We need a battery drone that sprays rice paddies from the air. The buyers are spraying contractors who fly their own machines all season and pay for every broken arm and blade themselves, so a pilot should be able to change whatever a rough landing breaks at the field's edge, with hex keys and spanners and no soldering. It carries 10 litres of spray and flies about ten minutes on a charge, and the tank must be empty within 8 minutes of spraying. Growers change products, so the pilot has to be able to set finer or coarser drops without swapping hardware. Take-off mass stays under 25 kg, because above that our customers face a heavier licence.

It travels across a pickup bed, so made ready for the road it has to fit 1.5 m by 1.0 m, and one person gets it ready to fly without tools. Contractors already own chargers and six-cell packs: 22.2 V, 16 Ah, 65 x 195 x 76 mm, 1.9 kg each. Use those, in whatever number you need, and let them be swapped without tools. It lands on stubble and bunds, so keep everything 50 mm off the ground. It lives in chemical mist and gets rinsed with a garden hose every evening.

We'll build 200 a year, and I'd like each one to cost us no more than about $4,500. We have our own machine shop, with sheet metal, welding and finishing. Nearby there are foundries, a forge, extruders, plastics and rubber moulders, composite and printing shops and a board assembler, and the usual catalogues for drives, radios and fluid parts.

The designer's answer:

**Twenty-five kilos and ten minutes**

The liquid takes 10 kg, which leaves 15 kg for the craft and its packs. I budget 13.8 kg but size the lifting parts for 25.7 kg at take-off, because small parts always add up.

Four 762 mm propellers sweep 4 x 0.456 = 1.82 m². At 25.7 kg each lifts 63 N, for which the ideal power is 63^1.5 / √(2 x 1.2 x 0.456) = 480 W. With real blades, motors and controllers I reckon on about 3 kW in all. One of the customers' packs holds 355 Wh; with 80 % of it used, that is only about 6 minutes. Two in series give 710 Wh, or about 11 minutes, and at 44.4 V the current is 68 A instead of 135. A third pack adds 1.9 kg that I don't have.

Six rotors would survive a dead motor. For the same swept area they'd be 622 mm each and, with the same gaps, stand on a 1.4 m circle instead of 1.2 m. They also need two more arms, drives and controllers, all of which the contractor can break. The cost aim decides for four, but then losing one motor loses the craft; the buyer must still be asked to take that or pay for six. It must not fall on anyone, so the flight controller has to keep it inside a fence, below 5 m and 6 m/s, and cut all drives within half a second of a motor failing. Near empty, the other three can push it at 3 x 133 / 15.7 = 25 m/s² until then. Nothing brakes the rotors, so running down they add up to 0.0045 kg m² x 450 / 4.5 N m = 0.45 s of full thrust. From level flight, at the worst angle and without air drag, it comes down about 56 m on. In flight nobody, the pilot included, may stand within 70 m of the fence.

Each drive is rated at 3 N m and peaks at 4.5. Hover needs about 480 / 0.7 / 310 rad/s = 2.2 N m. Full thrust, 133 N at 4,300 rpm, takes about the whole peak, so it lasts only seconds, and only on well-charged packs. Four times 133 N is 2.1 times the weight.

I buy the stator, magnets and windings and machine the base and bell. Bearings wear first in this mist, so they are stock sealed 6901s. The shaft slips through them, and one M5 screw with a retainer clamps the inner rings over a spacer. With the mount's lid off, undo that screw and the bell lifts off. The bought carbon blades hinge so that they fold. At full speed each pulls 0.062 kg x 450² x 0.16 m = 2 kN, taken by a hardened 8 mm sleeve held in the hub below and a plate above.

**Arms that lift shut**

Spread, the craft spans about 1.6 m each way over the propellers, so the arms must fold. Sideways folding is common, but then the hinge carries the whole lifting moment, 133 N x 0.403 m = 54 N m, and any play in it shows at the rotor. I fold downward instead, about a pin 29 mm below the tube's axis. Lift then presses the socket against its root block with about 54 / 0.044 = 1.2 kN and takes up the play. The pin runs in two acetal bushes, at about 10 MPa.

A sprung pin on top only has to stop the arm dropping. For a hard landing I take 10 g on 1.2 kg at the motor: 47 N m, or 1.1 kN on the pin. A knob lifts it by hand. The arm folds 70 degrees and stops on a hard rubber buffer. Going on to 90 would put the arms into the legs.

The arms are bought 30 x 26 mm carbon tube. Stress at the socket's end is only 133 x 343 / 1,155 = 40 MPa of several hundred; stiffness settles the size. With 110 GPa and a rigid clamp, the tube and motor ring at about 55 Hz, above the 36 to 50 Hz of the hovering rotors. The fold joint isn't rigid, though, and this is the design's least certain point.

Sockets, root blocks and motor mounts are milled 6061. Castings would need patterns and still need their bores machined, and 800 of each a year doesn't earn that. All four arms use the same pieces, apart from the blades' hand and the colour of one arm's fittings. Shoulder screws in reamed holes fix the angle between socket and motor, so a new tube needs no setting up.

**The body between them**

Each root passes its moment to two plates 55 mm apart as about 1 kN in each. In 2 mm of 7075 the four M4 screws bear at 1,000 / 32 = 31 MPa, of some 500 at yield; buckling round the hatch is still to be worked out. Carbon plate would be lighter, but it costs more and won't take the fourteen self-clinching fasteners that hold the board, tray and cover buttons. A moulded shell would need a large tool for 200 a year. The walls are routed phenolic laminate, an insulator beside the main leads, bedded in silicone.

The packs lie on top, under a vacuum-formed ASA cover with a foam seal and four turn buttons. The isolator key in the left wall holds the 150 A main fuse and links the packs, so pulling it makes all the drives dead. A heavy-copper board below has a fused plug for each arm. Each arm's power and signal leads run in one sleeve through the root and tube to a controller in the motor mount, with a slack bow in the body for folding.

**Ten litres, and where the mist leaves**

The tank hangs under the body's middle, so the balance barely shifts as it empties. It is a 285 mm square over a 41 degree cone that drains to the outlet. Turned on its corner, its flat flanks pass the legs with about 20 mm to spare. The neck comes out to the right, clear of the body, so it fills with the cover shut. At 200 a year rotomoulded HDPE fits: a blow mould costs too much, and a welded sheet tank has seams to leak. Lugs and spouts are turned HDPE, spin-welded on.

Pressure nozzles are cheap, but their drop size is set mostly by the tip. I use two spinning discs, whose speed sets the drops. At 10,000 rpm the 46 mm rim runs at 24 m/s. Flinging 0.79 L/min off it takes 7.6 W, or 0.007 N m against the motor's 0.02. The discs sit 1.1 m apart on a cross boom, under the rear rotors, so the wash carries the mist down. At 3 bar the two feed fittings pass 1.6 L/min, which is 8 W of hydraulic work for a bought 60 W diaphragm pump.

The boom is bent 16 mm aluminium tube with the hoses inside. One milled clip serves six times: at the legs, the pump bracket and the atomisers. The skids are bent 18 mm tube, one pattern for both sides, each with a welded side rail.

**Building and mending it**

Root blocks go on the lower plate first, then the tank, skids, board, walls and upper plate. The boom is built up on the bench and bolted on, then plugged in and piped. Arms are pinned in and plugged to the board, then come packs and cover, the propellers and, last, the isolator key.

For repair, an arm comes off with one pivot pin, the two split bushes round its leads, and its plugs, which are reached through a hatch under the pack tray. A blade needs six screws. A motor needs one sealed plug and twelve screws, four of them the mount lid's and four the propeller's. The boom leaves with two bolts, one hose and one sealed plug.

**Against the brief**

- 10 litres: not shown. About 10.07 L is drawn below the neck's roof, but 1 % more mould shrinkage takes 0.3 L; to be checked with water, and the mould enlarged if short.
- Ten minutes: about 11 estimated for flight alone, and the pump and discs take some of that; to be tested.
- Tank empty in 8 minutes: 10 / 1.6 = 6.3 minutes; to be tested with real products.
- Drops set without new parts: provided by disc speed; sizes to be tested.
- Under 25 kg: missed with a full tank. The budget gives 23.8 kg, but the pieces add up to about 15.7 kg empty, so 25.7 kg. Until I take weight out, it may carry only what the scales leave below 25 kg, about 9.2 kg of spray. More than 0.7 kg must come out, and the phase plugs' 0.05 kg besides. Plates, motor mounts and tank wall weigh only about 0.8 + 0.7 + 0.9 = 2.4 kg, so pump and machined motor parts must give some too; what each can spare is to be worked out, and may cost money.
- Pickup bed: met, 1.23 m over the hose loops by 0.78 m with arms folded.
- Ready to fly, and packs swapped, without tools: met by hand knobs, turn buttons, straps and plugs, if the packs' plugs match those drawn; the buyer must say.
- 50 mm off the ground: met on level ground, 60 mm under the disc hubs. On a bund, ground over 10 mm higher under a disc leaves less than 50; if the buyer wants 50 there too, the boom must go higher.
- Evening rinse: to be tested. The body is closed against splashes, not pressure washers. Against the mist, the open motors' windings and magnets still need a coating specified.
- Field repair without soldering: met for arms, motors, blades, boom and skids; a skid is changed with its clamps on, because their pins need a punch. Atomisers miss it: their leads' cable ties must be cut, so releasable ones are needed. With soldered phase leads a broken motor would mean changing the whole arm, so each motor has a sealed three-pole plug on its terminals.
- 200 a year: the processes suit it.
- $4,500: not costed, and must be before release. Four rotors, bought drives and tubes, the rotomoulded tank and the repeated pieces serve it.

Other weak spots. On the real joints I estimate arm modes between 20 and 42 Hz, so the rotors may pass one as the tank empties; that needs a shake test before anything else. A mode found between 30 and 60 Hz, which is a fifth clear of the hovering rotors, must be moved out by changing the tube, and the fold joint too if it has to go up: rigidly clamped, this tube reaches only 55. An arm that is let fall swings about 4 degrees past its stop, and the rear ones would meet the boom at 5, so the buffer's give must be measured first. All four drives at peak draw 188 A through a 150 A fuse, which is acceptable only for seconds. A blown fuse drops the craft, so after 5 seconds the flight controller has to bring the drives back to their rating, 4 x 32 = 128 A, and hold them there for 30; pump and discs add about 6 A. That heats the fuse like a steady √((5 x 194² + 30 x 134²) / 35) = 144 A, and it is a slow one that carries 200 A for 20 seconds. At 4 % under its rating, its derating in heat must be worked out. At their rating the rotors still lift 1.4 times the weight. From its splay alone a leg sees 630 x 99 / 250 = 250 MPa at 10 g, of 276 at yield, and its rake adds to that, so the legs need a stronger tube, then drop tests.

To do next; the model that follows has none of it yet, and all three hold up its release:

1. Shake an arm, and retune it if need be.
2. Set up the fence, the cut-off and the current limit, and try them on a tethered craft.
3. Strengthen the legs and take out the weight, then shake an arm again, because its modes will have moved.

design.py (build123d, millimetres) builds the pieces and their assembly, and ends with product, the parts list, where each made piece names the folder of its shop programs. Part 1 of 4:

FILE: design.py
"""Crop spraying quadcopter: 10 litre tank, four folding arms, cross boom with two spinning-disc atomisers.

x runs along the boom, y forward, z up from the ground.
"""

import math

from build123d import *


# ---------------------------------------------------------------- sizes

# Fasteners, by thread size; every screw without a lock nut is set with threadlocker, or has a locking patch
CLEARANCE = {3: 3.4, 4: 4.5, 5: 5.5}
CAP_HEAD = {3: (5.5, 3, 2.5), 4: (7, 4, 3), 5: (8.5, 5, 4)}  # ISO 4762: across, high, key
BUTTON_HEAD = {3: (5.7, 1.65, 2), 4: (7.6, 2.2, 2.5), 5: (9.5, 2.75, 3)}  # ISO 7380
LOCK_NUT = {4: (7, 3.2, 5), 5: (8, 4.7, 6.2)}  # ISO 10511: across flats, hexagon, overall
LEAD_IN = 0.5
SLIP = 0.04  # play of a slip or running fit, off the shaft
SLIT, CLAMP_PLAY = 1.5, 0.1  # a clamp's saw cut, and its bore over the drawn tube
WASHER = {4: (9, 4.3, 0.8), 5: (10, 5.3, 1)}  # ISO 7089
SUNK_HEAD = (6.7, 1.85)  # ISO 10642 M3
FITTED_D, FITTED_SHANK, FITTED_THREAD, FITTED_HEAD = 5, 35, 8, (9, 4, 2.5)  # ISO 7379 shoulder screw, M4; it fills a reamed hole
DOWEL, DOWEL_PRESS, DOWEL_HOLE = (3, 8), 0.02, 3.1  # ISO 2338
CLINCH_HOLE, CLINCH_NUT, CLINCH_STANDOFF = 4.2, (6.3, 1.5, 0.9), 8  # M3: the nut's body, its height and its shank
LEAD_GROMMET = (15, 12, 8, 1.5)  # flange, waist, bore, flange thickness
ARM_LEAD, LOOM, ANTENNA_LEAD, ATOMISER_LEAD = 9, 6, 3, 4  # across sleeve or sheath

# Body
PLATE = 2
LOWER_Z = 479.5  # underside of the lower plate
BODY_DEPTH = 53  # between the plates
FLOOR_Z = LOWER_Z + PLATE
CEILING_Z = FLOOR_Z + BODY_DEPTH
DECK_Z = CEILING_Z + PLATE
BODY_WIDTH, BODY_LENGTH = 244, 386
CORNER_SETBACK = 2.5  # plate corners behind the root faces
WALL = 2
SIDE_WALL_X, SIDE_WALL_LENGTH, SIDE_TABS = 116, 313.5, (-125, -35, 35, 125)  # the walls reach from root block to root block
END_WALL_Y, END_WALL_LENGTH, END_TABS = 187, 173, (-55, 55)
TAB, TAB_SLOT = 20, (21.8, 2.3)
WINDOW, WINDOW_Y = (36, 26), 60
PATCH = (54, 34, 0.4)  # a membrane behind each vent passes air for the barometer, and no liquid
LAMP_HOLE = 8
STANDOFF_D, STANDOFF_THREAD = 9, 10.5
COVER_POSTS = [(-95, 0), (95, 0)]  # the heads of their upper screws locate the cover
LOOM_AT, DRAIN = (38, -174), 3  # the spray loom's way down; a drain under each lock pin
AERIAL, AERIAL_HOLE, AERIALS = (4, 95), 6.5, [(55, -174), (-55, 174)]  # radio whips under opposite corners
HATCH, HATCH_Y, KEY_HOLE = (140, 200), 12, 6  # under the cover: the way to the board and the tank's screws, and to the legs' inner screws
ANTENNA_AT, ANTENNA_LEAD_AT = (0, 176), (0, 158)
MAST, MAST_FOOT, MAST_HEAD = (6, 85), (16, 12), (24, 4)  # lifts antenna and compass over the packs, ahead of the cover

# Cover and packs
COVER_BASE, COVER_TOP, COVER_HEIGHT = (168, 262), (152, 236), 82
COVER_CORNER, COVER_EDGE, COVER_FLANGE, COVER_WALL = 14, 7, 13, 1.5
COVER_NOTCH = 7.6
SEAL, SEAL_SQUEEZED, SEAL_SPAN = 4, 2.6, (0, 6)  # foam under the cover's flange; its edges, out from the cover's foot
LATCHES = [(x, y) for x in (-105, 105) for y in (-85, 85)]  # turn buttons: a quarter turn frees the cover
LATCH, LATCH_RAMP, LATCH_POST = (36, 10, 15), 1, (6, 3.2, 8)  # the button, its chamfer, and the spacer that it turns on
LATCH_SPRING, LATCH_WASHER = (9, 6.2), (9, 3.2, 0.8)
PACK, PACK_Y, PAD = (65, 195, 76), 14, 2
STRAP_WIDTH, STRAP, STRAP_YS = 25, 1.5, (-46, 46)  # from the packs' middle
TRAY, TRAY_WINDOW, TRAY_PITCH = (160, 204, 1.5), (110, 42), 62
TRAY_SCREWS = [(x, y) for x in (-75, 75) for y in (-70, 70)]  # on the tray

# Arms, measured along the tube from the root face
ROOT_X, ROOT_Y, ROOT_Z = 104, 174, 519
ARM_HEADING, DIHEDRAL, ARM_LENGTH = 38, 5, 412
TUBE_D, TUBE_BORE, TUBE_START, TUBE_LENGTH = 30, 26, 24, 320
TUBE_SEAT = TUBE_D + CLAMP_PLAY
CABLE_BORE, LEAD_Z = 24, -7.25  # the sleeved leads pass under the cross bolts
FOLD = 70  # until the rear arms near the boom; at 90 each arm would meet a leg
PIVOT_X, PIVOT_Z, PIVOT_D = 9, -29, 6
PIVOT_HEAD, PIVOT_FLATS, PIVOT_SHANK, PIVOT_THREAD, PIVOT_RELIEF = (10, 3.5), 8, 36.5, 9, (3.8, 1.6)
BLOCK_LENGTH, BLOCK_WIDTH = 38, 40
BLOCK_SCREWS = [(x, y) for x in (-9, -32) for y in (-15, 15)]
BLOCK_THREAD = 9.5
BLOCK_DOWELS = [(-20.5, y) for y in (-15, 15)]
BLOCK_WINDOW, BLOCK_WINDOW_AT = (26, 31), (-20, -11)
BLOCK_BORE = 20  # for the leads and their plug; the same drill lightens the foot
LEAD_BUSH, LEAD_BUSH_LIP, LEAD_BUSH_PRESS = (10, 10), 1.5, 0.4  # bore and length; the sleeved leads slide in it
LUG_WIDTH, LUG_R, LUG_ROOT_R = 22, 8.5, 5
STOP_REACH, STOP_TIP, STOP_BLEND = 38, 6, 8.5  # the lug runs on, so far from the pivot, into a flat stop for the folded arm
BUFFER, BUFFER_X = (15, 22, 6), 39  # hard rubber in the socket's fork: it meets the stop 30 from the pivot, and gives 4 degrees to a falling arm
BUSH_D, BUSH_PRESS, BUSH_LENGTH, BUSH_FLANGE = 8, 0.05, 10, (12, 1)
SOCKET_LENGTH, SOCKET_WIDTH, SOCKET_SQUARE = 69, 38, 14
CHEEK_R, GUSSET_END_Z = 8.3, -23
FLUTE, FLUTE_ENDS = (10, 3), ((23, -22), (45, -15))  # along each flank of the gusset: wide and deep
FORK_WIDTH, FORK_LENGTH, FORK_ROOF_Z = 24.2, 22, -14
RELIEF_LENGTH, RELIEF_ROOF_Z = 52, PIVOT_Z + BUFFER[2]  # the fork runs on under the tube, and holds the buffer
SOCKET_BOLT_X, SOCKET_PINCH = 40, (59, -19.5)  # cross bolt, pinch bolt
SAW_D, SAW_END = 80, (34, -53)  # slitting saw, and where its centre stops
TONGUE_END, TONGUE_WIDTH, TONGUE_Z, TONGUE_TOP = -23, 18, 18.5, 37
LOCK_X, LOCK_TRAVEL = -14, 7
LOCK_HOLE, LOCK_BORE, LOCK_BORE_DEPTH, LOCK_STEM_D = 6, 9, 16, 5
NOSE_PLAY, GUIDE_PLAY = 0.4, 0.15  # the nose finds its hole whichever socket is on the root
LOCK_COLLAR, LOCK_STOP_D, LOCK_THREAD = 4, 6.2, 7
KNOB_D, KNOB_HEIGHT = 14, 8
SPRING_D, SPRING_WIRE, SPRING_FREE = 8, 0.6, 16
SPRING_FITTED = LOCK_BORE_DEPTH - LOCK_COLLAR

# Motor mount, about the point where the motor's axis meets the tube's
POD_BACK, POD_FRONT, POD_WIDTH, POD_CORNER = -66, 34, 48, 4  # full width for the whole length of the speed controller
POD_BOTTOM, POD_TOP, POD_DECK, POD_WALL, POD_POCKET_R = -16, 20, 5, 2, 16
SLEEVE_END, SLEEVE_D, KEEL_WIDTH, KEEL_Z = -113, 36, 16, -24
MOUNT_BOLT_X, MOUNT_PINCH, MOUNT_PINCH_Z = -91, (-105, -82), -19.5
MOUNT_SLIT, MOUNT_SLIT_END = 2.5, -71
SPOT_FACE_D, SPOT_FACE_Y, PINCH_SEAT_D = 10, FITTED_SHANK / 2 + 0.1, 6.5
PHASE_YS, PHASE_Z = (-6, 0, 6), -8
LID, LID_THREAD = 1.5, 8
LID_SCREWS = [(x, y) for x in (POD_BACK + 4.5, POD_FRONT - 4.5) for y in (-19.5, 19.5)]
ESC, ESC_X = (84, 35, 20), -17

# Motor, up from the mount's deck
BEARING_BORE, BEARING_D, BEARING_WIDTH, INNER_RING_D, OUTER_RING_BORE = 12, 24, 6, 15.8, 16.4  # 6901
BEARING_FIT, END_FLOAT = 0.01, 0.2  # shaft g6, a slip fit; housing M7; the mount doesn't nip the outer rings
SHAFT_SHORT, SPACER_BAND = 0.3, (20.6, 3)  # the retainer clamps the inner rings; a band keeps their spacer in line until the shaft is in
PILOT_D, PILOT, LIP_BORE = 30, 2, 21
BASE_FLANGE, BASE_SHOULDER_D, BASE_HEIGHT, BASE_LIP = (56, 4), 48, 30, 3
BASE_PCD, BASE_THREAD = 38, 8.5
BASE_POCKET_D, BASE_POCKET_PCD = 7, 34
STATOR_BORE, STATOR_D, STATOR_Z, STATOR_STACK, STATOR_SLOTS = 44, 80, 12, 18, 36
CAN_D, CAN_WALL, CAN_Z, BELL_Z = 88, 1.5, 9, 35
PHASE_FACE, PHASE_NECK, PHASE_PLUG = (STATOR_D / 2 - 4.5, 0, 6), (10.5, 17, 4), (22, 20, 10)  # front of the motor's terminals; the plug's flat neck under the turning can, and its body beyond
MAGNET, MAGNET_COUNT = (2, 5, 20), 40
BELL_RIM, BELL_HEIGHT, BELL_TOP_D, BELL_SPIGOT = 2, 7, 42, (2.5, 3)
BELL_VENTS, BELL_VENT_D, BELL_VENT_PCD = 6, 14, 61
SHAFT_HEAD, SHAFT_PRESS, SHAFT_THREAD = (18, 2), 0.04, 12
RETAINER = 2.5
UPPER_BEARING_Z = BASE_HEIGHT - BASE_LIP - BEARING_WIDTH
HUB_Z = BELL_Z + BELL_HEIGHT

# Propeller, 30 x 9 inch
PROP_D, PROP_PITCH, PROP_PCD = 762, 229, 28
HINGE_X, HUB_WIDTH, HUB_BAR, HUB_BLOCK, HUB_BORE, HUB_PLATE = 31, 30, 6, 32, 16, 3
BLADE_ROOT_R, BLADE_ROOT, BLADE_NECK, BLADE_SLEEVE_D = 14, 7, 20, 8
SLEEVE_HEAD, SLEEVE_SEAT, SLEEVE_PRESS, SLEEVE_THREAD = (12, 1.8), (12.5, 2), 0.03, 11  # the blade's sleeve is pressed into the hub and fitted in the plate
THRUST_WASHER, WAVE_WASHER, WAVE_GAP = (16, 8.4, 1.6), 0.5, 0.7  # the wave washer is 1.6 high when free and presses in its gap; drawn flat
HUB_GAP = BLADE_ROOT + 2 * THRUST_WASHER[2] + WAVE_GAP
# along the blade from its hinge: place, chord, thickness, share of the full twist
BLADE_ROWS = [(10, 22, 5, 0), (26, 26, 6, 0.1), (48, 42, 7, 0.6), (80, 62, 6.5, 1), (120, 68, 5.5, 1), (180, 60, 4.5, 1),
              (250, 46, 3.4, 1), (310, 31, 2.4, 1), (338, 21, 1.8, 1), (PROP_D / 2 - HINGE_X, 11, 1.2, 1)]
BLADE_HEADINGS = (-50, -120, -91, -24)  # of the first blade on each rotor
SPINS = (1, -1, 1, -1)  # 1 is anticlockwise from above

# Tank: a square on its corner over a cone, the neck on the right-hand corner
TANK_SIDE, TANK_CORNER, TANK_TOP, TANK_EDGE, TANK_BLEND, TANK_WALL = 285, 45, 453, 13, 3, 3
CONE_Z, CONE_FOOT, CONE_ROUND, CONE_ANGLE = 244, 54, 8, 41  # 10 litres lie under the neck's roof; the air above it is the head space
SUMP_D, SUMP_Z, SUMP_HOLE, SUMP_BORE = 40, 218, 28, 24
CROWN, CROWN_CORNER, CROWN_EDGE, CROWN_TOP = (136, 230), 30, 7, 467
NECK_D, NECK_Z, NECK_X, NECK_BEND, NECK_TOP, MOUTH_Z, MOUTH_BORE = 52, 423, 268, 30, 459, 478, 42
SPOUT_PLAY, SPOUT_THREAD, NECK_SEAT = 0.5, 15, 118  # the neck ends in a conical seat for its weld
CAP_D, CAP_HEIGHT, CAP_FLOOR, CAP_PITCH, CAP_RELIEF = 62, 19, 3, 3, 5
GASKET, GASKET_SQUEEZED = 2, 1.7
OUTLET_D, OUTLET_FLOOR, OUTLET_THREAD = 50, 14, (12, 1.5)
VALVE_TURN, VALVE_D, VALVE_PLUG, VALVE_LEVER = -40, 18, (12, -6, -22), (30, 7, 5)  # the outlet's stop valve: its plug across, from and to
STRAINER, STRAINER_ENDS = (26, 56), (4, 12)  # in the suction line, after the valve
TANK_LUGS = [(x, y) for x in (-48, 48) for y in (-80, 80)]
TANK_LUG_D, TANK_LUG_FLANGE, INSERT = 15, (22, 3), (6, 8)
VENT_AT, VENT_HOLE, VENT_STEM = (0, 0), 8, 8.8  # over the middle, where a tilt moves the level least

# Skids and boom
SKID_D, SKID_WALL, SKID_BEND = 18, 1.2, 45
SKID_TOP = (96, 152, LOWER_Z - 12)  # corner of the centre line
SKID_FOOT = (195, 255, SKID_D / 2)
SKID_END_Y, LEG_CLAMP_Y = 80, 97
LEG_CLAMP, LEG_CLAMP_SCREW, LEG_SEAT = (38, 24, 24), 14, SKID_D + CLAMP_PLAY  # block, its screws each side of the tube, and its bore
LEG_SCREWS, LEG_POSTS = ([(sx * (SKID_TOP[0] + dx), sy * LEG_CLAMP_Y) for sx in (1, -1) for sy in (1, -1)] for dx in (-LEG_CLAMP_SCREW, LEG_CLAMP_SCREW))
LEG_PIN = 5  # ISO 8752, through clamp and tube: the leg cannot turn in its clamp
RAIL_D, RAIL_WALL, RAIL_Z = 16, 1, 222
RAIL_VENT, RAIL_VENT_INSET = 3, 25  # for welding and anodising, and to drain it
BOOM_D, BOOM_WALL, BOOM_BEND = 16, 1.5, 80
BOOM_KNEE, BOOM_WING, BOOM_DROOP = 220, 358, 9
BOOM_BOLT_Z, BOOM_BOLT_HOLE, SADDLE = 184, 6.1, (14, 2)
LEG_SLEEVE = (6, 4.2, SKID_D + 2 * SADDLE[1])  # takes the bolt's pull through the hollow leg
CLIP_D, CLIP_BORE, CLIP_WIDTH, CLIP_EAR, CLIP_TOP, CLIP_HOLE_Y = 22, BOOM_D + 2 * CLAMP_PLAY, 14, 22, 5, 16  # wide enough to slide over the boom's bends
HOSE_HOLE_X, HOSE_HOLE, HOLE_TURN = 99, 10, 30
HOSE_LIE, BOOM_PLUG, BOOM_PLUG_HOLE = -2.6, (2, 6), 6.2  # off the boom's axis; flange and spigot
LEAD_LIE, TIE, TIE_X, WING_TIES = (BOOM_D + ATOMISER_LEAD) / 2, (2.5, 1), 202, (130, 270)  # the atomisers' leads are tied along the boom's front

# Pump and its bracket; y from the boom's axis
BRACKET, BRACKET_WIDTH, BRACKET_SPAN, BRACKET_LIP, BRACKET_BEND = 2, 76, (-54, 152), 12, 2
BRACKET_CLIP_X = 24
PUMP_FEET = [(x, y) for x in (-20, 20) for y in (-42, 44)]
DAMPER, DAMPER_SLEEVE = (12, 8, 5.5, 2.5), (11, 0.8)  # flange, waist, bore, flange thickness; the flange of its sleeve
PUMP_D, PUMP_SPAN, PUMP_AXIS, PUMP_HEAD = 44, (-60, 63), -24, (46, 44, 60)
PUMP_PORT_Y, PUMP_PORT_Z, PUMP_PORT_X = -5, -50, 38
METER_Y, METER_HOLE, METER_SCREW_X, METER_HEIGHT, TEE_RISE = 82, 16, 17, 42, 16
SPRAY_MODULE, SPRAY_MODULE_Y, SPRAY_SCREWS = (60, 44, 24), 126, [(-22, 0), (22, 0)]
SPRAY_PORT_Y, SPRAY_PORT_Z, PLUG_THREAD = 10, 14, 7  # two sockets in each of its sides, and the loom's on top
LEAD_PLUG, LOOM_PLUG = (8, 10, 26), (12, 15, 36)  # thread, across, long
SUCTION, DELIVERY, BRANCH = (10, 7), (8, 5), (6, 4)  # hoses, outside and bore
HOSE_GRIP = 10

# Atomiser, down from the top of its lid
ATOMISER_INSET = 14  # from the boom's end
ATOMISER_CAN_D, ATOMISER_SKIRT_D = 32, 52
ATOMISER_LID, ATOMISER_SPIGOT, CAN_SCREW_Z, CAN_THREAD = 4, 11, -10, 6
ATOMISER_CONE, ATOMISER_BOTTOM, SKIRT_RECESS = (-36, -46), -66, (47, 7)
ATOMISER_MOTOR, ATOMISER_FLOOR, ATOMISER_SHAFT, ATOMISER_SCREW_Y = (22, 26), -43, 4, 8
FEED_Z, FEED_CHAMBER, FEED_SEAT, FEED_STUD, FEED_THREAD = -53, (8, -47), 25, 10, 12
FEED_TUBE = (10, -69.5)  # round the shaft, down into the disc's well
ATOMISER_LEAD_Z, ATOMISER_SLOT = -28, 5  # open to the can's mouth: the motor goes in with its lead and plug on
DISC_D, DISC_Z, DISC, DISC_HUB, DISC_RIM = 46, -67, 6, (15, 6), 1
DISC_WELL, DISC_GROOVES, DISC_GROOVE = (18, 4), 120, 0.55  # V-grooves run from the well, and serrate the rim's edge

# Distribution board and avionics
BOARD, BOARD_Y = (84, 180, 2), 6
BOARD_CORNER, BOARD_HOLE, PACK_VOLTS = 4, 3.2, 22.2
BOARD_SCREWS = [(x, y) for x in (-36, 36) for y in (-84, -BOARD_Y, 84)]  # on the board
ARM_PLUG_AT = (33, 24)  # from the body's middle
TERMINALS, TERMINAL, TERMINAL_HOLE = [(-20.5, -78), (20.5, -78)], (13, 7), 8  # minus and plus, on the board
LUG, LUG_BARREL = (11, 1.5), (7.5, 7, 15)  # its ring; its barrel across, from and to
AUX_PLUGS = [(34, -66), (0, 76)]  # spray controller, power module
XT60, XT30 = (16, 8, 22, 7.2, 4.5), (10, 5, 18, 5, 2.7)  # mated: long, wide, high, pitch, hole
PACK_PLUGS = [(-28, -111), (28, -111)]  # in the upper plate, behind the packs: 20 or more is free on every side of each
PACK_PLUG, PACK_SOCKET, PACK_FLANGE, PACK_SCREW_X, POLE_PITCH = (30, 15, 36), 18, (46, 17, 5), 19, 15  # over the deck, under it, and its flange
ISOLATOR, ISOLATOR_NOSE, ISOLATOR_SCREW_X, ISOLATOR_RING = (32, 18, 20), (28, 13, 14), 23, (32, 5)  # in the left wall's rear window
CONTROLLER, CONTROLLER_Y, CONTROLLER_PAD = (44, 68, 17), 2, 3
POWER_MODULE, RECEIVER = (36, 24, 12), (26, 40, 12)
POWER_MODULE_AT, RECEIVER_AT = (0, 116), (36, 162)
ANTENNA, LAMP = (44, 13), (48, 14, 40)
SLACK_LOOP, SLACK_BACK = (98, 78), 82  # each arm's leads bow out to here, then in behind the root; the bow gives the 35 that folding takes, and springs back
BOARD_Z = LOWER_Z + CLINCH_STANDOFF


# ---------------------------------------------------------------- sketch helpers

LOW = (Align.CENTER, Align.CENTER, Align.MIN)
HIGH = (Align.CENTER, Align.CENTER, Align.MAX)


def sind(angle):
    return math.sin(math.radians(angle))


def cosd(angle):
    return math.cos(math.radians(angle))


def tand(angle):
    return math.tan(math.radians(angle))


def outline(corners, plane=Plane.XZ, ease=chamfer):
    """A closed outline. A corner with a third number is chamfered by it, or rounded with ease=fillet."""
    with BuildSketch(plane) as sketch:
        with BuildLine():
            Polyline(*[corner[:2] for corner in corners], close=True)
        make_face()
        for u, v, size in (corner for corner in corners if len(corner) == 3):
            ease(sketch.vertices().sort_by_distance((u, v, 0))[0], size)
    return sketch.sketch


def disc(d, plane, at=((0, 0),), bore=0):
    """Circles or rings on a plane."""
    with BuildSketch(plane) as sketch:
        with Locations(*at):
            Circle(d / 2)
            if bore:
                Circle(bore / 2, mode=Mode.SUBTRACT)
    return sketch.sketch


def pad(size, radius, z=0, at=(0, 0), turn=0):
    """A level rectangle with round corners."""
    with BuildSketch(Plane.XY.offset(z)) as sketch:
        with Locations(at):
            RectangleRounded(size[0], size[1], radius, rotation=turn)
    return sketch.sketch


def on_circle(pcd, count, start=45):
    return [(pcd / 2 * cosd(start + 360 * k / count), pcd / 2 * sind(start + 360 * k / count)) for k in range(count)]


def bent_line(corners, radii):
    """Straights joined by arcs, as (point, direction) at the ends and middles: one straight, then an arc and a straight for each corner."""
    corners = [Vector(corner) for corner in corners]
    radii = radii if isinstance(radii, (list, tuple)) else [radii] * len(corners)
    marks = [(corners[0], (corners[1] - corners[0]).normalized())]
    for before, corner, after, radius in zip(corners, corners[1:], corners[2:], radii):
        into, out = (corner - before).normalized(), (after - corner).normalized()
        half = into.get_angle(out) / 2
        reach = radius * tand(half)
        middle = corner + (out - into).normalized() * radius * (1 / cosd(half) - 1)
        marks += [(corner - into * reach, into), (middle, (into + out).normalized()), (corner + out * reach, out)]
    return marks + [(corners[-1], (corners[-1] - corners[-2]).normalized())]


def bent_tube(corners, radii, d, bore):
    """A tube or hose along straights and arcs."""
    marks = bent_line(corners, radii)
    points = [point for point, _ in marks]
    with BuildPart() as tube:
        with BuildLine() as path:
            for k in range(0, len(points) - 1, 3):
                Line(points[k], points[k + 1])
                if k + 3 < len(points):
                    ThreePointArc(*points[k + 1:k + 4])
        sweep(disc(d, Plane(points[0], z_dir=marks[0][1]), bore=bore), path.wire())
    return tube.part


def ring(d, bore, height):
    with BuildPart() as part:
        extrude(disc(d, Plane.XY, bore=bore), height)
    return part.part


# ---------------------------------------------------------------- places

CORNERS = [(1, 1), (-1, 1), (-1, -1), (1, -1)]  # arms 1 to 4: front right, front left, rear left, rear right
HEADINGS = [ARM_HEADING, 180 - ARM_HEADING, 180 + ARM_HEADING, -ARM_HEADING]
ROOTS = [Pos(sx * ROOT_X, sy * ROOT_Y, ROOT_Z) * Rot(0, 0, heading) for (sx, sy), heading in zip(CORNERS, HEADINGS)]
RAISE = Rot(0, -DIHEDRAL, 0)
ARMS = [root * RAISE for root in ROOTS]
MOUNTS = [arm * Pos(ARM_LENGTH, 0, 0) for arm in ARMS]
MOTORS = [mount * Pos(0, 0, POD_TOP) for mount in MOUNTS]
ROTORS = [motor * Rot(0, 0, blade - heading) for motor, blade, heading in zip(MOTORS, BLADE_HEADINGS, HEADINGS)]
HINGES = [rotor * Rot(0, 0, turn) * Pos(HINGE_X, 0, HUB_Z + HUB_BAR) for rotor in ROTORS for turn in (0, 180)]
SIDES = [Rot(0, 0, 0), Rot(0, 0, 180)]  # right, left


def spot(place, x=0, y=0, z=0):
    """A point of a placed piece, in the product's frame."""
    return (place * Pos(x, y, z)).position


def way(place, x=0, y=0, z=0):
    """A direction of a placed piece, in the product's frame."""
    return spot(place, x, y, z) - place.position


def leg_point(z, end=-1):
    """On the right skid's rear (-1) or front (1) leg."""
    top, foot = (Vector(x, end * y, height) for x, y, height in (SKID_TOP, SKID_FOOT))
    return top + (foot - top) * ((top.Z - z) / (top.Z - foot.Z))


def leg_normal(end=-1):
    """Out of a leg, square to it and to the boom."""
    leg = leg_point(0, end) - leg_point(1, end)
    return Vector(0, -end * leg.Z, end * leg.Y).normalized()


SPLAY = math.degrees(math.atan2(SKID_FOOT[0] - SKID_TOP[0], SKID_TOP[2] - SKID_FOOT[2]))
LEG_CLIPS = [Plane(Vector(side * leg_point(BOOM_BOLT_Z).X, leg_point(BOOM_BOLT_Z).Y, BOOM_BOLT_Z), x_dir=(-1, 0, 0), z_dir=leg_normal()).location
             * Pos(0, -CLIP_HOLE_Y, SKID_D / 2 + SADDLE[1] + CLIP_D / 2) for side in (1, -1)]
LEG_SKEW = 90 - (leg_point(0) - leg_point(1)).get_angle(Vector(1, 0, 0))  # of a leg from square to the boom
BOOM = Pos(0, LEG_CLIPS[0].position.Y, LEG_CLIPS[0].position.Z)
BOOM_TIPS = [BOOM * Pos(side * BOOM_KNEE, 0, 0) * Rot(0, side * BOOM_DROOP, 0) * Pos(side * BOOM_WING, 0, 0) for side in (1, -1)]
TIP_CLIPS = [tip * Pos(-side * ATOMISER_INSET, 0, 0) for tip, side in zip(BOOM_TIPS, (1, -1))]
ATOMISERS = [clip * Pos(0, CLIP_HOLE_Y, -CLIP_D / 2) * turn for clip, turn in zip(TIP_CLIPS, SIDES)]
PUMP_CLIPS = [BOOM * Pos(x, 0, 0) for x in (BRACKET_CLIP_X, -BRACKET_CLIP_X)]
CARRIER = BOOM * Pos(0, 0, -CLIP_D / 2)  # top of the pump bracket
PUMP = CARRIER * Pos(0, 0, -BRACKET - DAMPER[3])
METER = CARRIER * Pos(0, METER_Y, 0)
TEE = METER * Pos(0, 0, METER_HEIGHT + TEE_RISE)
SPRAYER = CARRIER * Pos(0, SPRAY_MODULE_Y, 0)
OUTLET = Pos(0, 0, SUMP_Z - GASKET_SQUEEZED)
ELBOW = OUTLET * Pos(0, 0, -OUTLET_FLOOR) * Rot(0, 0, VALVE_TURN)
FILLER = Pos(NECK_X, 0, MOUTH_Z + GASKET_SQUEEZED) * Rot(180, 0, 0)
BOARD_PLACE, TRAY_PLACE = Pos(0, BOARD_Y, BOARD_Z), Pos(0, PACK_Y, DECK_Z)
BOARD_POSTS, TRAY_NUTS = [(x, y + BOARD_Y) for x, y in BOARD_SCREWS], [(x, y + PACK_Y) for x, y in TRAY_SCREWS]  # on the plates
ARM_PLUGS = [(sx * ARM_PLUG_AT[0], sy * ARM_PLUG_AT[1] - BOARD_Y) for sx, sy in CORNERS]  # on the board
PACK_SCREWS = [(x + side * PACK_SCREW_X, y) for x, y in PACK_PLUGS for side in (-1, 1)]
FOLDED = RAISE * Pos(PIVOT_X, 0, PIVOT_Z) * Rot(0, FOLD, 0)  # on a root block: x runs from the pivot along the folded arm
BUSH_SEATS = [Rot(0, 90, 0), Pos(-BLOCK_LENGTH, 0, 0) * Rot(0, -90, 0)]  # on an arm's axis: the two mouths of its root block's bore


def on_roots(points):
    """Points of the root blocks, as the plates see them."""
    return [tuple(spot(root, x, y))[:2] for root in ROOTS for x, y in points]


# ---------------------------------------------------------------- body

def body_blank():
    """What both plates share: the outline, the walls' slots, and the holes for root blocks and standoffs."""
    with BuildSketch() as sketch:
        Rectangle(BODY_WIDTH, BODY_LENGTH)
        with Locations(*[Pos(0, 0, -ROOT_Z) * root * Pos(-CORNER_SETBACK, 0) for root in ROOTS]):
            Rectangle(BODY_WIDTH, BODY_WIDTH, align=(Align.MIN, Align.CENTER), mode=Mode.SUBTRACT)
        fillet(sketch.vertices(), 4)
        with Locations(*[(x, y) for x in (-SIDE_WALL_X, SIDE_WALL_X) for y in SIDE_TABS]):
            SlotOverall(*TAB_SLOT, rotation=90, mode=Mode.SUBTRACT)
        with Locations(*[(x, y) for x in END_TABS for y in (-END_WALL_Y, END_WALL_Y)]):
            SlotOverall(*TAB_SLOT, mode=Mode.SUBTRACT)
        with Locations(*on_roots(BLOCK_SCREWS), *COVER_POSTS, *LEG_POSTS):
            Circle(CLEARANCE[4] / 2, mode=Mode.SUBTRACT)
    return sketch.sketch


def make_lower_plate():
    with BuildPart() as plate:
        extrude(body_blank(), PLATE)
        with BuildSketch():
            with Locations(*LEG_SCREWS):
                Circle(CLEARANCE[4] / 2)
            with Locations(*TANK_LUGS):
                Circle(CLEARANCE[5] / 2)
            with Locations(*BOARD_POSTS):
                Circle(CLINCH_HOLE / 2)
            with Locations(*on_roots(BLOCK_DOWELS)):
                Circle(DOWEL_HOLE / 2)
            with Locations(*on_roots([(BLOCK_WINDOW_AT[0], 0)])):
                Circle(DRAIN / 2)
            with Locations(LOOM_AT):
                Circle(LEAD_GROMMET[1] / 2)
            with Locations(*AERIALS):
                Circle(AERIAL_HOLE / 2)
        extrude(amount=PLATE, mode=Mode.SUBTRACT)
    return plate.part


def make_upper_plate():
    with BuildPart() as plate:
        extrude(body_blank(), PLATE)
        with BuildSketch():
            with Locations(*[Pos(0, 0, -ROOT_Z) * root for root in ROOTS]):
                RectangleRounded(2 * (3.5 - TONGUE_END), TONGUE_WIDTH + 1.5, 2)  # notches for the lock tongues
            with Locations((0, HATCH_Y)):
                RectangleRounded(*HATCH, 20)
            with Locations(*PACK_PLUGS):
                RectangleRounded(PACK_PLUG[0] + 0.6, PACK_PLUG[1] + 0.6, 1)
            with Locations(*PACK_SCREWS):
                Circle(CLEARANCE[3] / 2)
            with Locations(*TRAY_NUTS, *LATCHES):
                Circle(CLINCH_HOLE / 2)
            with Locations(*LEG_SCREWS):
                Circle(KEY_HOLE / 2)
            with Locations(ANTENNA_AT):
                Circle(CLEARANCE[4] / 2)
            with Locations(ANTENNA_LEAD_AT):
                Circle(LEAD_GROMMET[1] / 2)
        extrude(amount=PLATE, mode=Mode.SUBTRACT)
    return plate.part


def wall_blank(length, tabs):
    """A wall with tabs for both plates, relieved at their roots."""
    with BuildSketch() as sketch:
        Rectangle(length, BODY_DEPTH)
        with Locations(*[(x, 0) for x in tabs]):
            Rectangle(TAB, BODY_DEPTH + 2 * PLATE)
        with Locations(*[(x + side * (TAB / 2 + 1.5), edge * BODY_DEPTH / 2) for x in tabs for side in (-1, 1) for edge in (-1, 1)]):
            Circle(1.5, mode=Mode.SUBTRACT)
    return sketch.sketch


def make_side_wall():
    """Both walls are drilled for the isolator, so that one piece serves either side."""
    with BuildPart() as wall:
        extrude(wall_blank(SIDE_WALL_LENGTH, SIDE_TABS), WALL)
        for y in (-WINDOW_Y, WINDOW_Y):
            extrude(pad(WINDOW, 4, at=(y, 0)), WALL, mode=Mode.SUBTRACT)
        extrude(disc(CLEARANCE[3], Plane.XY, [(WINDOW_Y + side * ISOLATOR_SCREW_X, 0) for side in (-1, 1)]), WALL, mode=Mode.SUBTRACT)
    return wall.part


def make_end_wall():
    with BuildPart() as wall:
        extrude(wall_blank(END_WALL_LENGTH, END_TABS), WALL)
        Hole(LAMP_HOLE / 2)  # the lamp's lead at the tail, a vent at the nose
    return wall.part


def make_standoff():
    """Hard alloy: those over the leg clamps pass a knock on the skids into the upper plate."""
    with BuildPart() as post:
        Cylinder(STANDOFF_D / 2, BODY_DEPTH, align=LOW)
        chamfer(post.edges().filter_by(GeomType.CIRCLE), 0.3)
        with Locations(Pos(0, 0, BODY_DEPTH), Rot(180, 0, 0)):
            Hole(2, STANDOFF_THREAD)
    return post.part


def cover_form(inset):
    """The cover's outside, or the tool that lies inset under it."""
    with BuildPart() as form:
        loft([pad([size - 2 * inset for size in COVER_BASE], COVER_CORNER - inset),
              pad([size - 2 * inset for size in COVER_TOP], COVER_CORNER - inset, COVER_HEIGHT - inset)], ruled=True)
        fillet(form.edges().group_by(Axis.Z)[-1], COVER_EDGE - inset)
    return form.part


def make_cover():
    with BuildPart() as cover:
        add(cover_form(0))
        extrude(pad([size + 2 * COVER_FLANGE for size in COVER_BASE], COVER_CORNER + COVER_FLANGE), COVER_WALL)
        add(cover_form(COVER_WALL), mode=Mode.SUBTRACT)
        with BuildSketch():
            for x, y in COVER_POSTS:
                SlotCenterPoint((x + math.copysign(COVER_NOTCH, x), y), (x, y), COVER_NOTCH)
        extrude(amount=COVER_WALL, mode=Mode.SUBTRACT)
    return cover.part


def make_cover_seal():
    with BuildPart() as seal:
        for out, mode in zip(reversed(SEAL_SPAN), (Mode.ADD, Mode.SUBTRACT)):
            extrude(pad([size + 2 * out for size in COVER_BASE], COVER_CORNER + out), SEAL, mode=mode)
    return seal.part


LATCH_SEAT = LATCH_POST[2] - WAVE_GAP


def make_cover_latch():
    """A balanced turn button. Its chamfers ride up on the cover's flange; a wave washer and the seal's push keep it as it is set."""
    (length, width, top), under, ease = LATCH, SEAL_SQUEEZED + COVER_WALL, 1.6
    half = [(width / 2, 0), (width / 2, under, ease), (length / 2, under, ease), (length / 2, top, 3), (6.5, top, 3), (6.5, LATCH_SEAT, ease)]
    with BuildPart() as latch:
        extrude(outline(half + [(-x, *rest) for x, *rest in reversed(half)], ease=fillet), width / 2, both=True)
        chamfer(latch.faces().filter_by(Plane.XZ).edges(), LATCH_RAMP)
        Hole((LATCH_POST[0] + 0.1) / 2)
    return latch.part


def make_pack_tray():
    """Bridges the hatch."""
    with BuildPart() as tray:
        extrude(pad(TRAY, 6), TRAY[2])
        with BuildSketch():
            with GridLocations(0, TRAY_PITCH, 1, 3):
                RectangleRounded(*TRAY_WINDOW, 10)
            with Locations(*[(side * (PACK[0] + STRAP / 2), y) for side in (-1, 1) for y in STRAP_YS]):
                SlotOverall(STRAP_WIDTH + 5, 3, rotation=90)
            with Locations(*TRAY_SCREWS):
                Circle(CLEARANCE[3] / 2)
        extrude(amount=TRAY[2], mode=Mode.SUBTRACT)
    return tray.part


def make_pack_pad():
    """Keeps the packs off the tray's metal, and from sliding under their straps."""
    with BuildPart() as mat:
        extrude(pad((2 * PACK[0], TRAY[1]), 2), PAD)
    return mat.part


# ---------------------------------------------------------------- folding arm

def make_root_block():
    top, bottom = CEILING_Z - ROOT_Z, FLOOR_Z - ROOT_Z
    pivot = spot(RAISE, PIVOT_X, 0, PIVOT_Z)
    lug_top, nose = pivot.Z + LUG_R, pivot.X + LUG_R
    face = lambda z: -z * tand(DIHEDRAL)  # lift presses the socket against it
    stop = lambda along, back: tuple(spot(FOLDED, along, 0, -back))[::2]
    with BuildPart() as block:
        extrude(outline([(-BLOCK_LENGTH, bottom), (face(bottom), bottom), (face(top), top), (-BLOCK_LENGTH, top)]), BLOCK_WIDTH / 2, both=True)
        extrude(outline([(-5, bottom), (face(bottom), bottom, STOP_BLEND), (*stop(STOP_REACH, STOP_TIP), 3), (*stop(STOP_REACH, 0), 1),
                         (*stop(LUG_R / cosd(FOLD - DIHEDRAL), 0), STOP_BLEND), (nose, lug_top, LUG_R), (face(lug_top), lug_top, LUG_ROOT_R),
                         (face(top), top), (-5, top)], ease=fillet), LUG_WIDTH / 2, both=True)
        with BuildSketch(Plane.XZ):
            with Locations(BLOCK_WINDOW_AT):
                RectangleRounded(*BLOCK_WINDOW, 6.5)
            with Locations((pivot.X, pivot.Z)):
                Circle(BUSH_D / 2)
        extrude(amount=BLOCK_WIDTH, both=True, mode=Mode.SUBTRACT)
        with Locations(RAISE * BUSH_SEATS[0]):
            CounterSinkHole(BLOCK_BORE / 2, BLOCK_BORE / 2 + LEAD_BUSH_LIP, 2 * BLOCK_LENGTH, 90)
        with Locations(RAISE * BUSH_SEATS[1] * Pos(0, 0, LEAD_BUSH_LIP)):  # the back face is aslant to the bore
            CounterSinkHole(BLOCK_BORE / 2, BLOCK_BORE / 2 + 2 * LEAD_BUSH_LIP, LEAD_BUSH[1], 90)
        extrude(disc(BLOCK_BORE, Plane.XY.offset(bottom), [(BLOCK_WINDOW_AT[0], 0)]), BLOCK_WINDOW_AT[1] - bottom, mode=Mode.SUBTRACT)
        for z in (bottom, top - BLOCK_THREAD):
            extrude(disc(4, Plane.XY.offset(z), BLOCK_SCREWS), BLOCK_THREAD, mode=Mode.SUBTRACT)
        extrude(disc(DOWEL[0] - DOWEL_PRESS, Plane.XY.offset(bottom), BLOCK_DOWELS), DOWEL[1] - 1, mode=Mode.SUBTRACT)
        with Locations(RAISE * Pos(LOCK_X, 0, TONGUE_Z)):
            Hole(LOCK_HOLE / 2, TONGUE_Z)
    return block.part


def make_arm_socket():
    half = SOCKET_WIDTH / 2
    end = Vector(SOCKET_LENGTH - PIVOT_X, GUSSET_END_Z - PIVOT_Z)
    sweep_angle = 180 + math.degrees(math.atan2(end.Y, end.X) - math.acos(CHEEK_R / end.length))  # round the cheek, until the gusset leaves it
    with BuildPart() as socket:
        with BuildSketch(Plane.XZ):
            with BuildLine():
                cheek = CenterArc((PIVOT_X, PIVOT_Z), CHEEK_R, 180, sweep_angle)
                Polyline(cheek @ 0, (0, FORK_ROOF_Z), (0, half), (SOCKET_LENGTH, half), (SOCKET_LENGTH, GUSSET_END_Z), cheek @ 1)
            make_face()
        extrude(amount=half, both=True)
        with BuildSketch(Plane.YZ.offset(SOCKET_SQUARE)):
            Rectangle(SOCKET_WIDTH, half, align=(Align.CENTER, Align.MIN))
            Circle(half, mode=Mode.SUBTRACT)
        extrude(amount=SOCKET_LENGTH, mode=Mode.SUBTRACT)
        extrude(outline([(TONGUE_END, TONGUE_Z), (SOCKET_SQUARE, TONGUE_Z), (SOCKET_SQUARE, half + 3), (-4, TONGUE_TOP, 4), (TONGUE_END, TONGUE_TOP, 2)], ease=fillet),
                TONGUE_WIDTH / 2, both=True)
        for length, roof in ((FORK_LENGTH, FORK_ROOF_Z), (RELIEF_LENGTH, RELIEF_ROOF_Z)):
            extrude(pad((2 * length, FORK_WIDTH), 5.5, roof), -SOCKET_WIDTH, mode=Mode.SUBTRACT)
        with Locations(Plane.YZ.offset(SOCKET_LENGTH)):
            CounterSinkHole(TUBE_SEAT / 2, TUBE_SEAT / 2 + LEAD_IN, SOCKET_LENGTH - TUBE_START, 90)
        with Locations(Plane.ZY):
            CounterSinkHole(CABLE_BORE / 2, CABLE_BORE / 2 + 2 * LEAD_IN, SOCKET_LENGTH, 90)
        for d, at in ((PIVOT_D, (PIVOT_X, PIVOT_Z)), (FITTED_D, (SOCKET_BOLT_X, 0)), (CLEARANCE[4], SOCKET_PINCH)):
            extrude(disc(d, Plane.XZ, [at]), half, both=True, mode=Mode.SUBTRACT)
        for side in (-1, 1):
            extrude(disc(SPOT_FACE_D, Plane.XZ.offset(side * SPOT_FACE_Y), [(SOCKET_BOLT_X, 0)]), side * half, mode=Mode.SUBTRACT)
            with BuildSketch(Plane.XZ.offset(side * half)):
                SlotCenterPoint((Vector(FLUTE_ENDS[0]) + Vector(FLUTE_ENDS[1])) / 2, FLUTE_ENDS[1], FLUTE[0])
            extrude(amount=-side * FLUTE[1], mode=Mode.SUBTRACT)
        with BuildSketch(Plane.XZ):
            SlotCenterPoint((SAW_END[0] + SOCKET_LENGTH, SAW_END[1]), SAW_END, SAW_D)
        extrude(amount=SLIT / 2, both=True, mode=Mode.SUBTRACT)
        with Locations(Pos(LOCK_X, 0, TONGUE_Z) * Rot(180, 0, 0)):
            CounterBoreHole(LOCK_STEM_D / 2, LOCK_BORE / 2, LOCK_BORE_DEPTH)
    return socket.part


def make_fold_buffer():
    with BuildPart() as buffer:
        extrude(pad(BUFFER, 1), BUFFER[2])
    return buffer.part


def make_lead_bush():
    """One in each end of the root block's bore; z = 0 is the block's face. Both mouths are flared, so that the sleeve slides in and out."""
    (bore, length), r = LEAD_BUSH, BLOCK_BORE / 2
    with BuildPart() as bush:
        revolve(outline([(bore / 2, 0, 2), (r + LEAD_BUSH_LIP, 0), (r + LEAD_BUSH_PRESS / 2, LEAD_BUSH_PRESS / 2 - LEAD_BUSH_LIP), (r + LEAD_BUSH_PRESS / 2, -length, LEAD_IN),
                         (bore / 2, -length, 2)]), Axis.Z)
    return bush.part


def make_pivot_pin():
    """A hardened fitted bolt. Its shoulder stops short of the far cheek's face, so that the lock nut sets the fork's side play."""
    r, head, relief, shoulder = (PIVOT_D - SLIP) / 2, PIVOT_HEAD[0] / 2, PIVOT_RELIEF[0] / 2, -PIVOT_SHANK
    end = shoulder - PIVOT_THREAD
    with BuildPart() as pin:
        revolve(outline([(0, end), (2.5, end, 0.6), (2.5, shoulder - PIVOT_RELIEF[1]), (relief, shoulder - PIVOT_RELIEF[1]), (relief, shoulder), (r, shoulder, LEAD_IN), (r, 0),
                         (head, 0), (head, PIVOT_HEAD[1], LEAD_IN), (0, PIVOT_HEAD[1])]), Axis.Z)
        with Locations(*[(0, side * (PIVOT_FLATS / 2 + head), 0.5) for side in (-1, 1)]):
            Box(2 * head, 2 * head, PIVOT_HEAD[1], align=LOW, mode=Mode.SUBTRACT)
    return pin.part


def make_lock_pin():
    """z = 0 is the tongue's underside. Pulled up, the step over the collar stops on the bore's roof."""
    nose, collar, stem = (LOCK_HOLE - NOSE_PLAY) / 2, (LOCK_BORE - GUIDE_PLAY) / 2, (LOCK_STEM_D - GUIDE_PLAY) / 2
    stop, shoulder = LOCK_BORE_DEPTH - LOCK_TRAVEL, TONGUE_TOP - TONGUE_Z
    with BuildPart() as pin:
        revolve(outline([(0, -LOCK_TRAVEL), (nose, -LOCK_TRAVEL, 1), (nose, 0), (collar, 0, 0.3), (collar, LOCK_COLLAR, 0.3), (LOCK_STOP_D / 2, LOCK_COLLAR),
                         (LOCK_STOP_D / 2, stop), (stem, stop), (stem, shoulder), (1.5, shoulder), (1.5, shoulder + 1.5), (2, shoulder + 1.5),
                         (2, shoulder + LOCK_THREAD, LEAD_IN), (0, shoulder + LOCK_THREAD)]), Axis.Z)
    return pin.part


def make_lock_knob():
    r = KNOB_D / 2
    with BuildPart() as knob:
        revolve(outline([(2, 0), (4.5, 0), (4.5, 3), (r, 3, LEAD_IN), (r, KNOB_HEIGHT, LEAD_IN), (2, KNOB_HEIGHT)]), Axis.Z)
    return knob.part


def make_lock_spring():
    return ring(SPRING_D, SPRING_D - 2 * SPRING_WIRE, SPRING_FITTED)


TUBE_BOLTS = (SOCKET_BOLT_X - TUBE_START, ARM_LENGTH + MOUNT_BOLT_X - TUBE_START)


def make_arm_tube():
    """Stock carbon tube. Its two cross holes are reamed in one jig, and set the motor upright within 0.3 degrees."""
    with BuildPart() as tube:
        extrude(disc(TUBE_D, Plane.YZ, bore=TUBE_BORE), TUBE_LENGTH)
        extrude(disc(FITTED_D, Plane.XZ, [(x, 0) for x in TUBE_BOLTS]), TUBE_D, both=True, mode=Mode.SUBTRACT)
    return tube.part


POD_SIZE, POD_MIDDLE = (POD_FRONT - POD_BACK, POD_WIDTH), ((POD_FRONT + POD_BACK) / 2, 0)
TUBE_END = TUBE_START + TUBE_LENGTH - ARM_LENGTH


def make_motor_mount():
    with BuildPart() as mount:
        extrude(pad(POD_SIZE, POD_CORNER, POD_BOTTOM, POD_MIDDLE), POD_TOP - POD_BOTTOM)
        with BuildSketch(Plane.YZ.offset(SLEEVE_END)) as sleeve:
            Circle(SLEEVE_D / 2)
            Rectangle(KEEL_WIDTH, -KEEL_Z, align=(Align.CENTER, Align.MAX))
            fillet(sleeve.vertices().group_by(Axis.Y)[1], 8.5)
        extrude(amount=POD_BACK - SLEEVE_END)
        extrude(pad([size - 2 * POD_WALL for size in POD_SIZE], POD_POCKET_R, POD_TOP - POD_DECK, POD_MIDDLE), KEEL_Z - POD_TOP, mode=Mode.SUBTRACT)
        with Locations(Plane.ZY.offset(-SLEEVE_END)):
            CounterSinkHole(TUBE_SEAT / 2, TUBE_SEAT / 2 + LEAD_IN, TUBE_END - SLEEVE_END, 90)
            Hole(CABLE_BORE / 2, -SLEEVE_END)
        with Locations((0, 0, POD_TOP)):
            CounterBoreHole(LIP_BORE / 2, PILOT_D / 2, PILOT + END_FLOAT, POD_DECK)
            with Locations(*on_circle(BASE_PCD, 4)):
                Hole(CLEARANCE[4] / 2, POD_DECK)
        extrude(disc(3, Plane.XY.offset(POD_BOTTOM), LID_SCREWS), LID_THREAD, mode=Mode.SUBTRACT)
        extrude(disc(LEAD_GROMMET[1], Plane.YZ, [(0, PHASE_Z)]), POD_FRONT, mode=Mode.SUBTRACT)
        # Cross bolt on two spot faces
        with Locations(*[plane.offset(SLEEVE_D / 2).location * Pos(side * MOUNT_BOLT_X, 0) for plane, side in ((Plane.XZ, 1), (Plane.XZ.rotated((0, 0, 180)), -1))]):
            CounterBoreHole(FITTED_D / 2, SPOT_FACE_D / 2, SLEEVE_D / 2 - SPOT_FACE_Y)
        # Clamp: the pinch screws pass the near jaw and draw on the far one
        pinch = [(x, MOUNT_PINCH_Z) for x in MOUNT_PINCH]
        extrude(disc(PINCH_SEAT_D, Plane.XZ.offset(KEEL_WIDTH / 2 - 1), pinch), SLEEVE_D, mode=Mode.SUBTRACT)
        extrude(disc(CLEARANCE[3], Plane.XZ, pinch), SLEEVE_D, mode=Mode.SUBTRACT)
        extrude(disc(3, Plane.XZ, pinch), -SLEEVE_D, mode=Mode.SUBTRACT)
        with BuildSketch(Plane.XY.offset(1 - TUBE_D / 2)):
            SlotCenterPoint((SLEEVE_END, 0), (MOUNT_SLIT_END, 0), MOUNT_SLIT)
        extrude(amount=KEEL_Z, mode=Mode.SUBTRACT)
    return mount.part


def make_mount_lid():
    """Also the heat sink of the speed controller, which is bonded to it."""
    with BuildPart() as lid:
        extrude(pad((POD_SIZE[0] - 1, POD_WIDTH - 1), POD_CORNER - 0.5, at=POD_MIDDLE), LID)
        extrude(disc(CLEARANCE[3], Plane.XY, LID_SCREWS + [(POD_BACK + 4.5, 0)]), LID, mode=Mode.SUBTRACT)  # screws and a drain
    return lid.part


# ---------------------------------------------------------------- motor and propeller

BASE_POCKETS = on_circle(BASE_POCKET_PCD, 4, -15) + on_circle(BASE_POCKET_PCD, 4, 15)  # to lighten it, between the screws


def make_motor_base():
    bore, seat, flange, lip = (BEARING_D - BEARING_FIT) / 2, (STATOR_BORE - SLIP) / 2, BASE_FLANGE[0] / 2, BASE_HEIGHT - BASE_LIP
    pilot = (PILOT_D - SLIP) / 2
    with BuildPart() as base:
        revolve(outline([(bore, -PILOT, LEAD_IN), (pilot, -PILOT, LEAD_IN), (pilot, 0), (flange, 0, 0.3), (flange, BASE_FLANGE[1], LEAD_IN),
                         (BASE_SHOULDER_D / 2, BASE_FLANGE[1]), (BASE_SHOULDER_D / 2, STATOR_Z), (seat, STATOR_Z), (seat, BASE_HEIGHT, LEAD_IN),
                         (LIP_BORE / 2, BASE_HEIGHT), (LIP_BORE / 2, lip), (bore, lip)]), Axis.Z)
        extrude(disc(4, Plane.XY, on_circle(BASE_PCD, 4)), BASE_THREAD, mode=Mode.SUBTRACT)
        extrude(disc(BASE_POCKET_D, Plane.XY.offset(BASE_FLANGE[1]), BASE_POCKETS), BASE_HEIGHT, mode=Mode.SUBTRACT)
    return base.part


SPACER_LENGTH = UPPER_BEARING_Z - BEARING_WIDTH + PILOT  # of both spacers, which are paired

def make_bearing_spacer():
    outside = (BEARING_D - 0.1) / 2
    with BuildPart() as spacer:
        revolve(outline([(LIP_BORE / 2, 0), (outside, 0, 0.3), (outside, SPACER_LENGTH, 0.3), (LIP_BORE / 2, SPACER_LENGTH)]), Axis.Z)
    return spacer.part


def make_inner_spacer():
    """Takes the retainer's pull from one inner ring to the other, so that none of it passes the balls."""
    r, bore, band = INNER_RING_D / 2, (BEARING_BORE + 0.2) / 2, SPACER_BAND[0] / 2
    low, high = ((SPACER_LENGTH + side * SPACER_BAND[1]) / 2 for side in (-1, 1))
    with BuildPart() as spacer:
        revolve(outline([(bore, 0), (r, 0, 0.3), (r, low), (band, low, 0.3), (band, high, 0.3), (r, high), (r, SPACER_LENGTH, 0.3), (bore, SPACER_LENGTH, LEAD_IN)]), Axis.Z)
    return spacer.part


def make_motor_bell():
    rim, spigot, bore = CAN_D / 2, (CAN_D - 2 * CAN_WALL - SLIP) / 2, BEARING_BORE / 2
    with BuildPart() as bell:
        revolve(outline([(bore, 0), (spigot - BELL_SPIGOT[0], 0), (spigot - BELL_SPIGOT[0], -BELL_SPIGOT[1]), (spigot, -BELL_SPIGOT[1], LEAD_IN), (spigot, 0),
                         (rim, 0), (rim, BELL_RIM), (BELL_TOP_D / 2, BELL_HEIGHT), (bore, BELL_HEIGHT, LEAD_IN)]), Axis.Z)
        extrude(disc(BELL_VENT_D, Plane.XY, on_circle(BELL_VENT_PCD, BELL_VENTS, 0)), BELL_HEIGHT, mode=Mode.SUBTRACT)
        extrude(disc(3, Plane.XY, on_circle(PROP_PCD, 4)), BELL_HEIGHT, mode=Mode.SUBTRACT)
    return bell.part


def make_motor_shaft():
    """Its head carries the lift and centres the propeller hub. The torque goes from bell to hub by four screws, so neither the press fit nor the retainer's screw carries any."""
    r, press, head, end = (BEARING_BORE - BEARING_FIT) / 2, (BEARING_BORE + SHAFT_PRESS) / 2, (SHAFT_HEAD[0] - SLIP) / 2, SHAFT_SHORT - PILOT
    with BuildPart() as shaft:
        revolve(outline([(0, end), (r, end, LEAD_IN), (r, BELL_Z - 1), (press, BELL_Z), (press, HUB_Z), (head, HUB_Z),
                         (head, HUB_Z + SHAFT_HEAD[1], LEAD_IN), (0, HUB_Z + SHAFT_HEAD[1])]), Axis.Z)
        extrude(disc(5, Plane.XY.offset(end)), SHAFT_THREAD, mode=Mode.SUBTRACT)
    return shaft.part


def make_shaft_collar():
    r, bore, length = INNER_RING_D / 2, (BEARING_BORE + 0.1) / 2, BELL_Z - UPPER_BEARING_Z - BEARING_WIDTH
    with BuildPart() as collar:
        revolve(outline([(bore, 0), (r, 0, 0.3), (r, length, 0.3), (bore, length, 0.3)]), Axis.Z)
    return collar.part


def make_shaft_retainer():
    r, bore = INNER_RING_D / 2, CLEARANCE[5] / 2
    with BuildPart() as retainer:
        revolve(outline([(bore, 0), (r, 0, 0.3), (r, RETAINER, 0.3), (bore, RETAINER)]), Axis.Z)
    return retainer.part


def hub_bar():
    with BuildSketch() as sketch:
        SlotCenterToCenter(2 * HINGE_X, HUB_WIDTH)
        with Locations(*on_circle(PROP_PCD, 4)):
            Circle(CLEARANCE[3] / 2, mode=Mode.SUBTRACT)
    return sketch.sketch


def make_propeller_hub():
    with BuildPart() as hub:
        extrude(hub_bar(), HUB_BAR + HUB_GAP)
        with Locations((-HINGE_X, 0, HUB_BAR), (HINGE_X, 0, HUB_BAR)):
            Box(2 * HINGE_X - HUB_BLOCK, HUB_WIDTH, HUB_GAP, align=LOW, mode=Mode.SUBTRACT)
            Hole(BLADE_SLEEVE_D / 2)
        extrude(disc(SLEEVE_SEAT[0], Plane.XY, [(-HINGE_X, 0), (HINGE_X, 0)]), SLEEVE_SEAT[1], mode=Mode.SUBTRACT)
        Cylinder(SHAFT_HEAD[0] / 2, SHAFT_HEAD[1] + 0.5, align=LOW, mode=Mode.SUBTRACT)
        Hole(HUB_BORE / 2)
    return hub.part


def make_hub_plate():
    with BuildPart() as plate:
        extrude(hub_bar(), HUB_PLATE)
        extrude(disc(BLADE_SLEEVE_D, Plane.XY, [(-HINGE_X, 0), (HINGE_X, 0)]), HUB_PLATE, mode=Mode.SUBTRACT)
    return plate.part


def make_blade_sleeve():
    """Hardened, and borne in both cheeks: the blade's 2 kN pull is taken in double shear, and none of it by friction or by the screw's thread."""
    r, press, head = (BLADE_SLEEVE_D - SLIP) / 2, (BLADE_SLEEVE_D + SLEEVE_PRESS) / 2, SLEEVE_HEAD[0] / 2
    seat, top = SLEEVE_SEAT[1] - HUB_BAR, HUB_GAP + HUB_PLATE
    with BuildPart() as sleeve:
        revolve(outline([(0, seat - SLEEVE_HEAD[1]), (head, seat - SLEEVE_HEAD[1], 0.3), (head, seat), (press, seat), (press, -0.5), (r, 0), (r, top, 0.3), (0, top)]), Axis.Z)
        with Locations((0, 0, top)):
            Hole(2.5, SLEEVE_THREAD)
    return sleeve.part
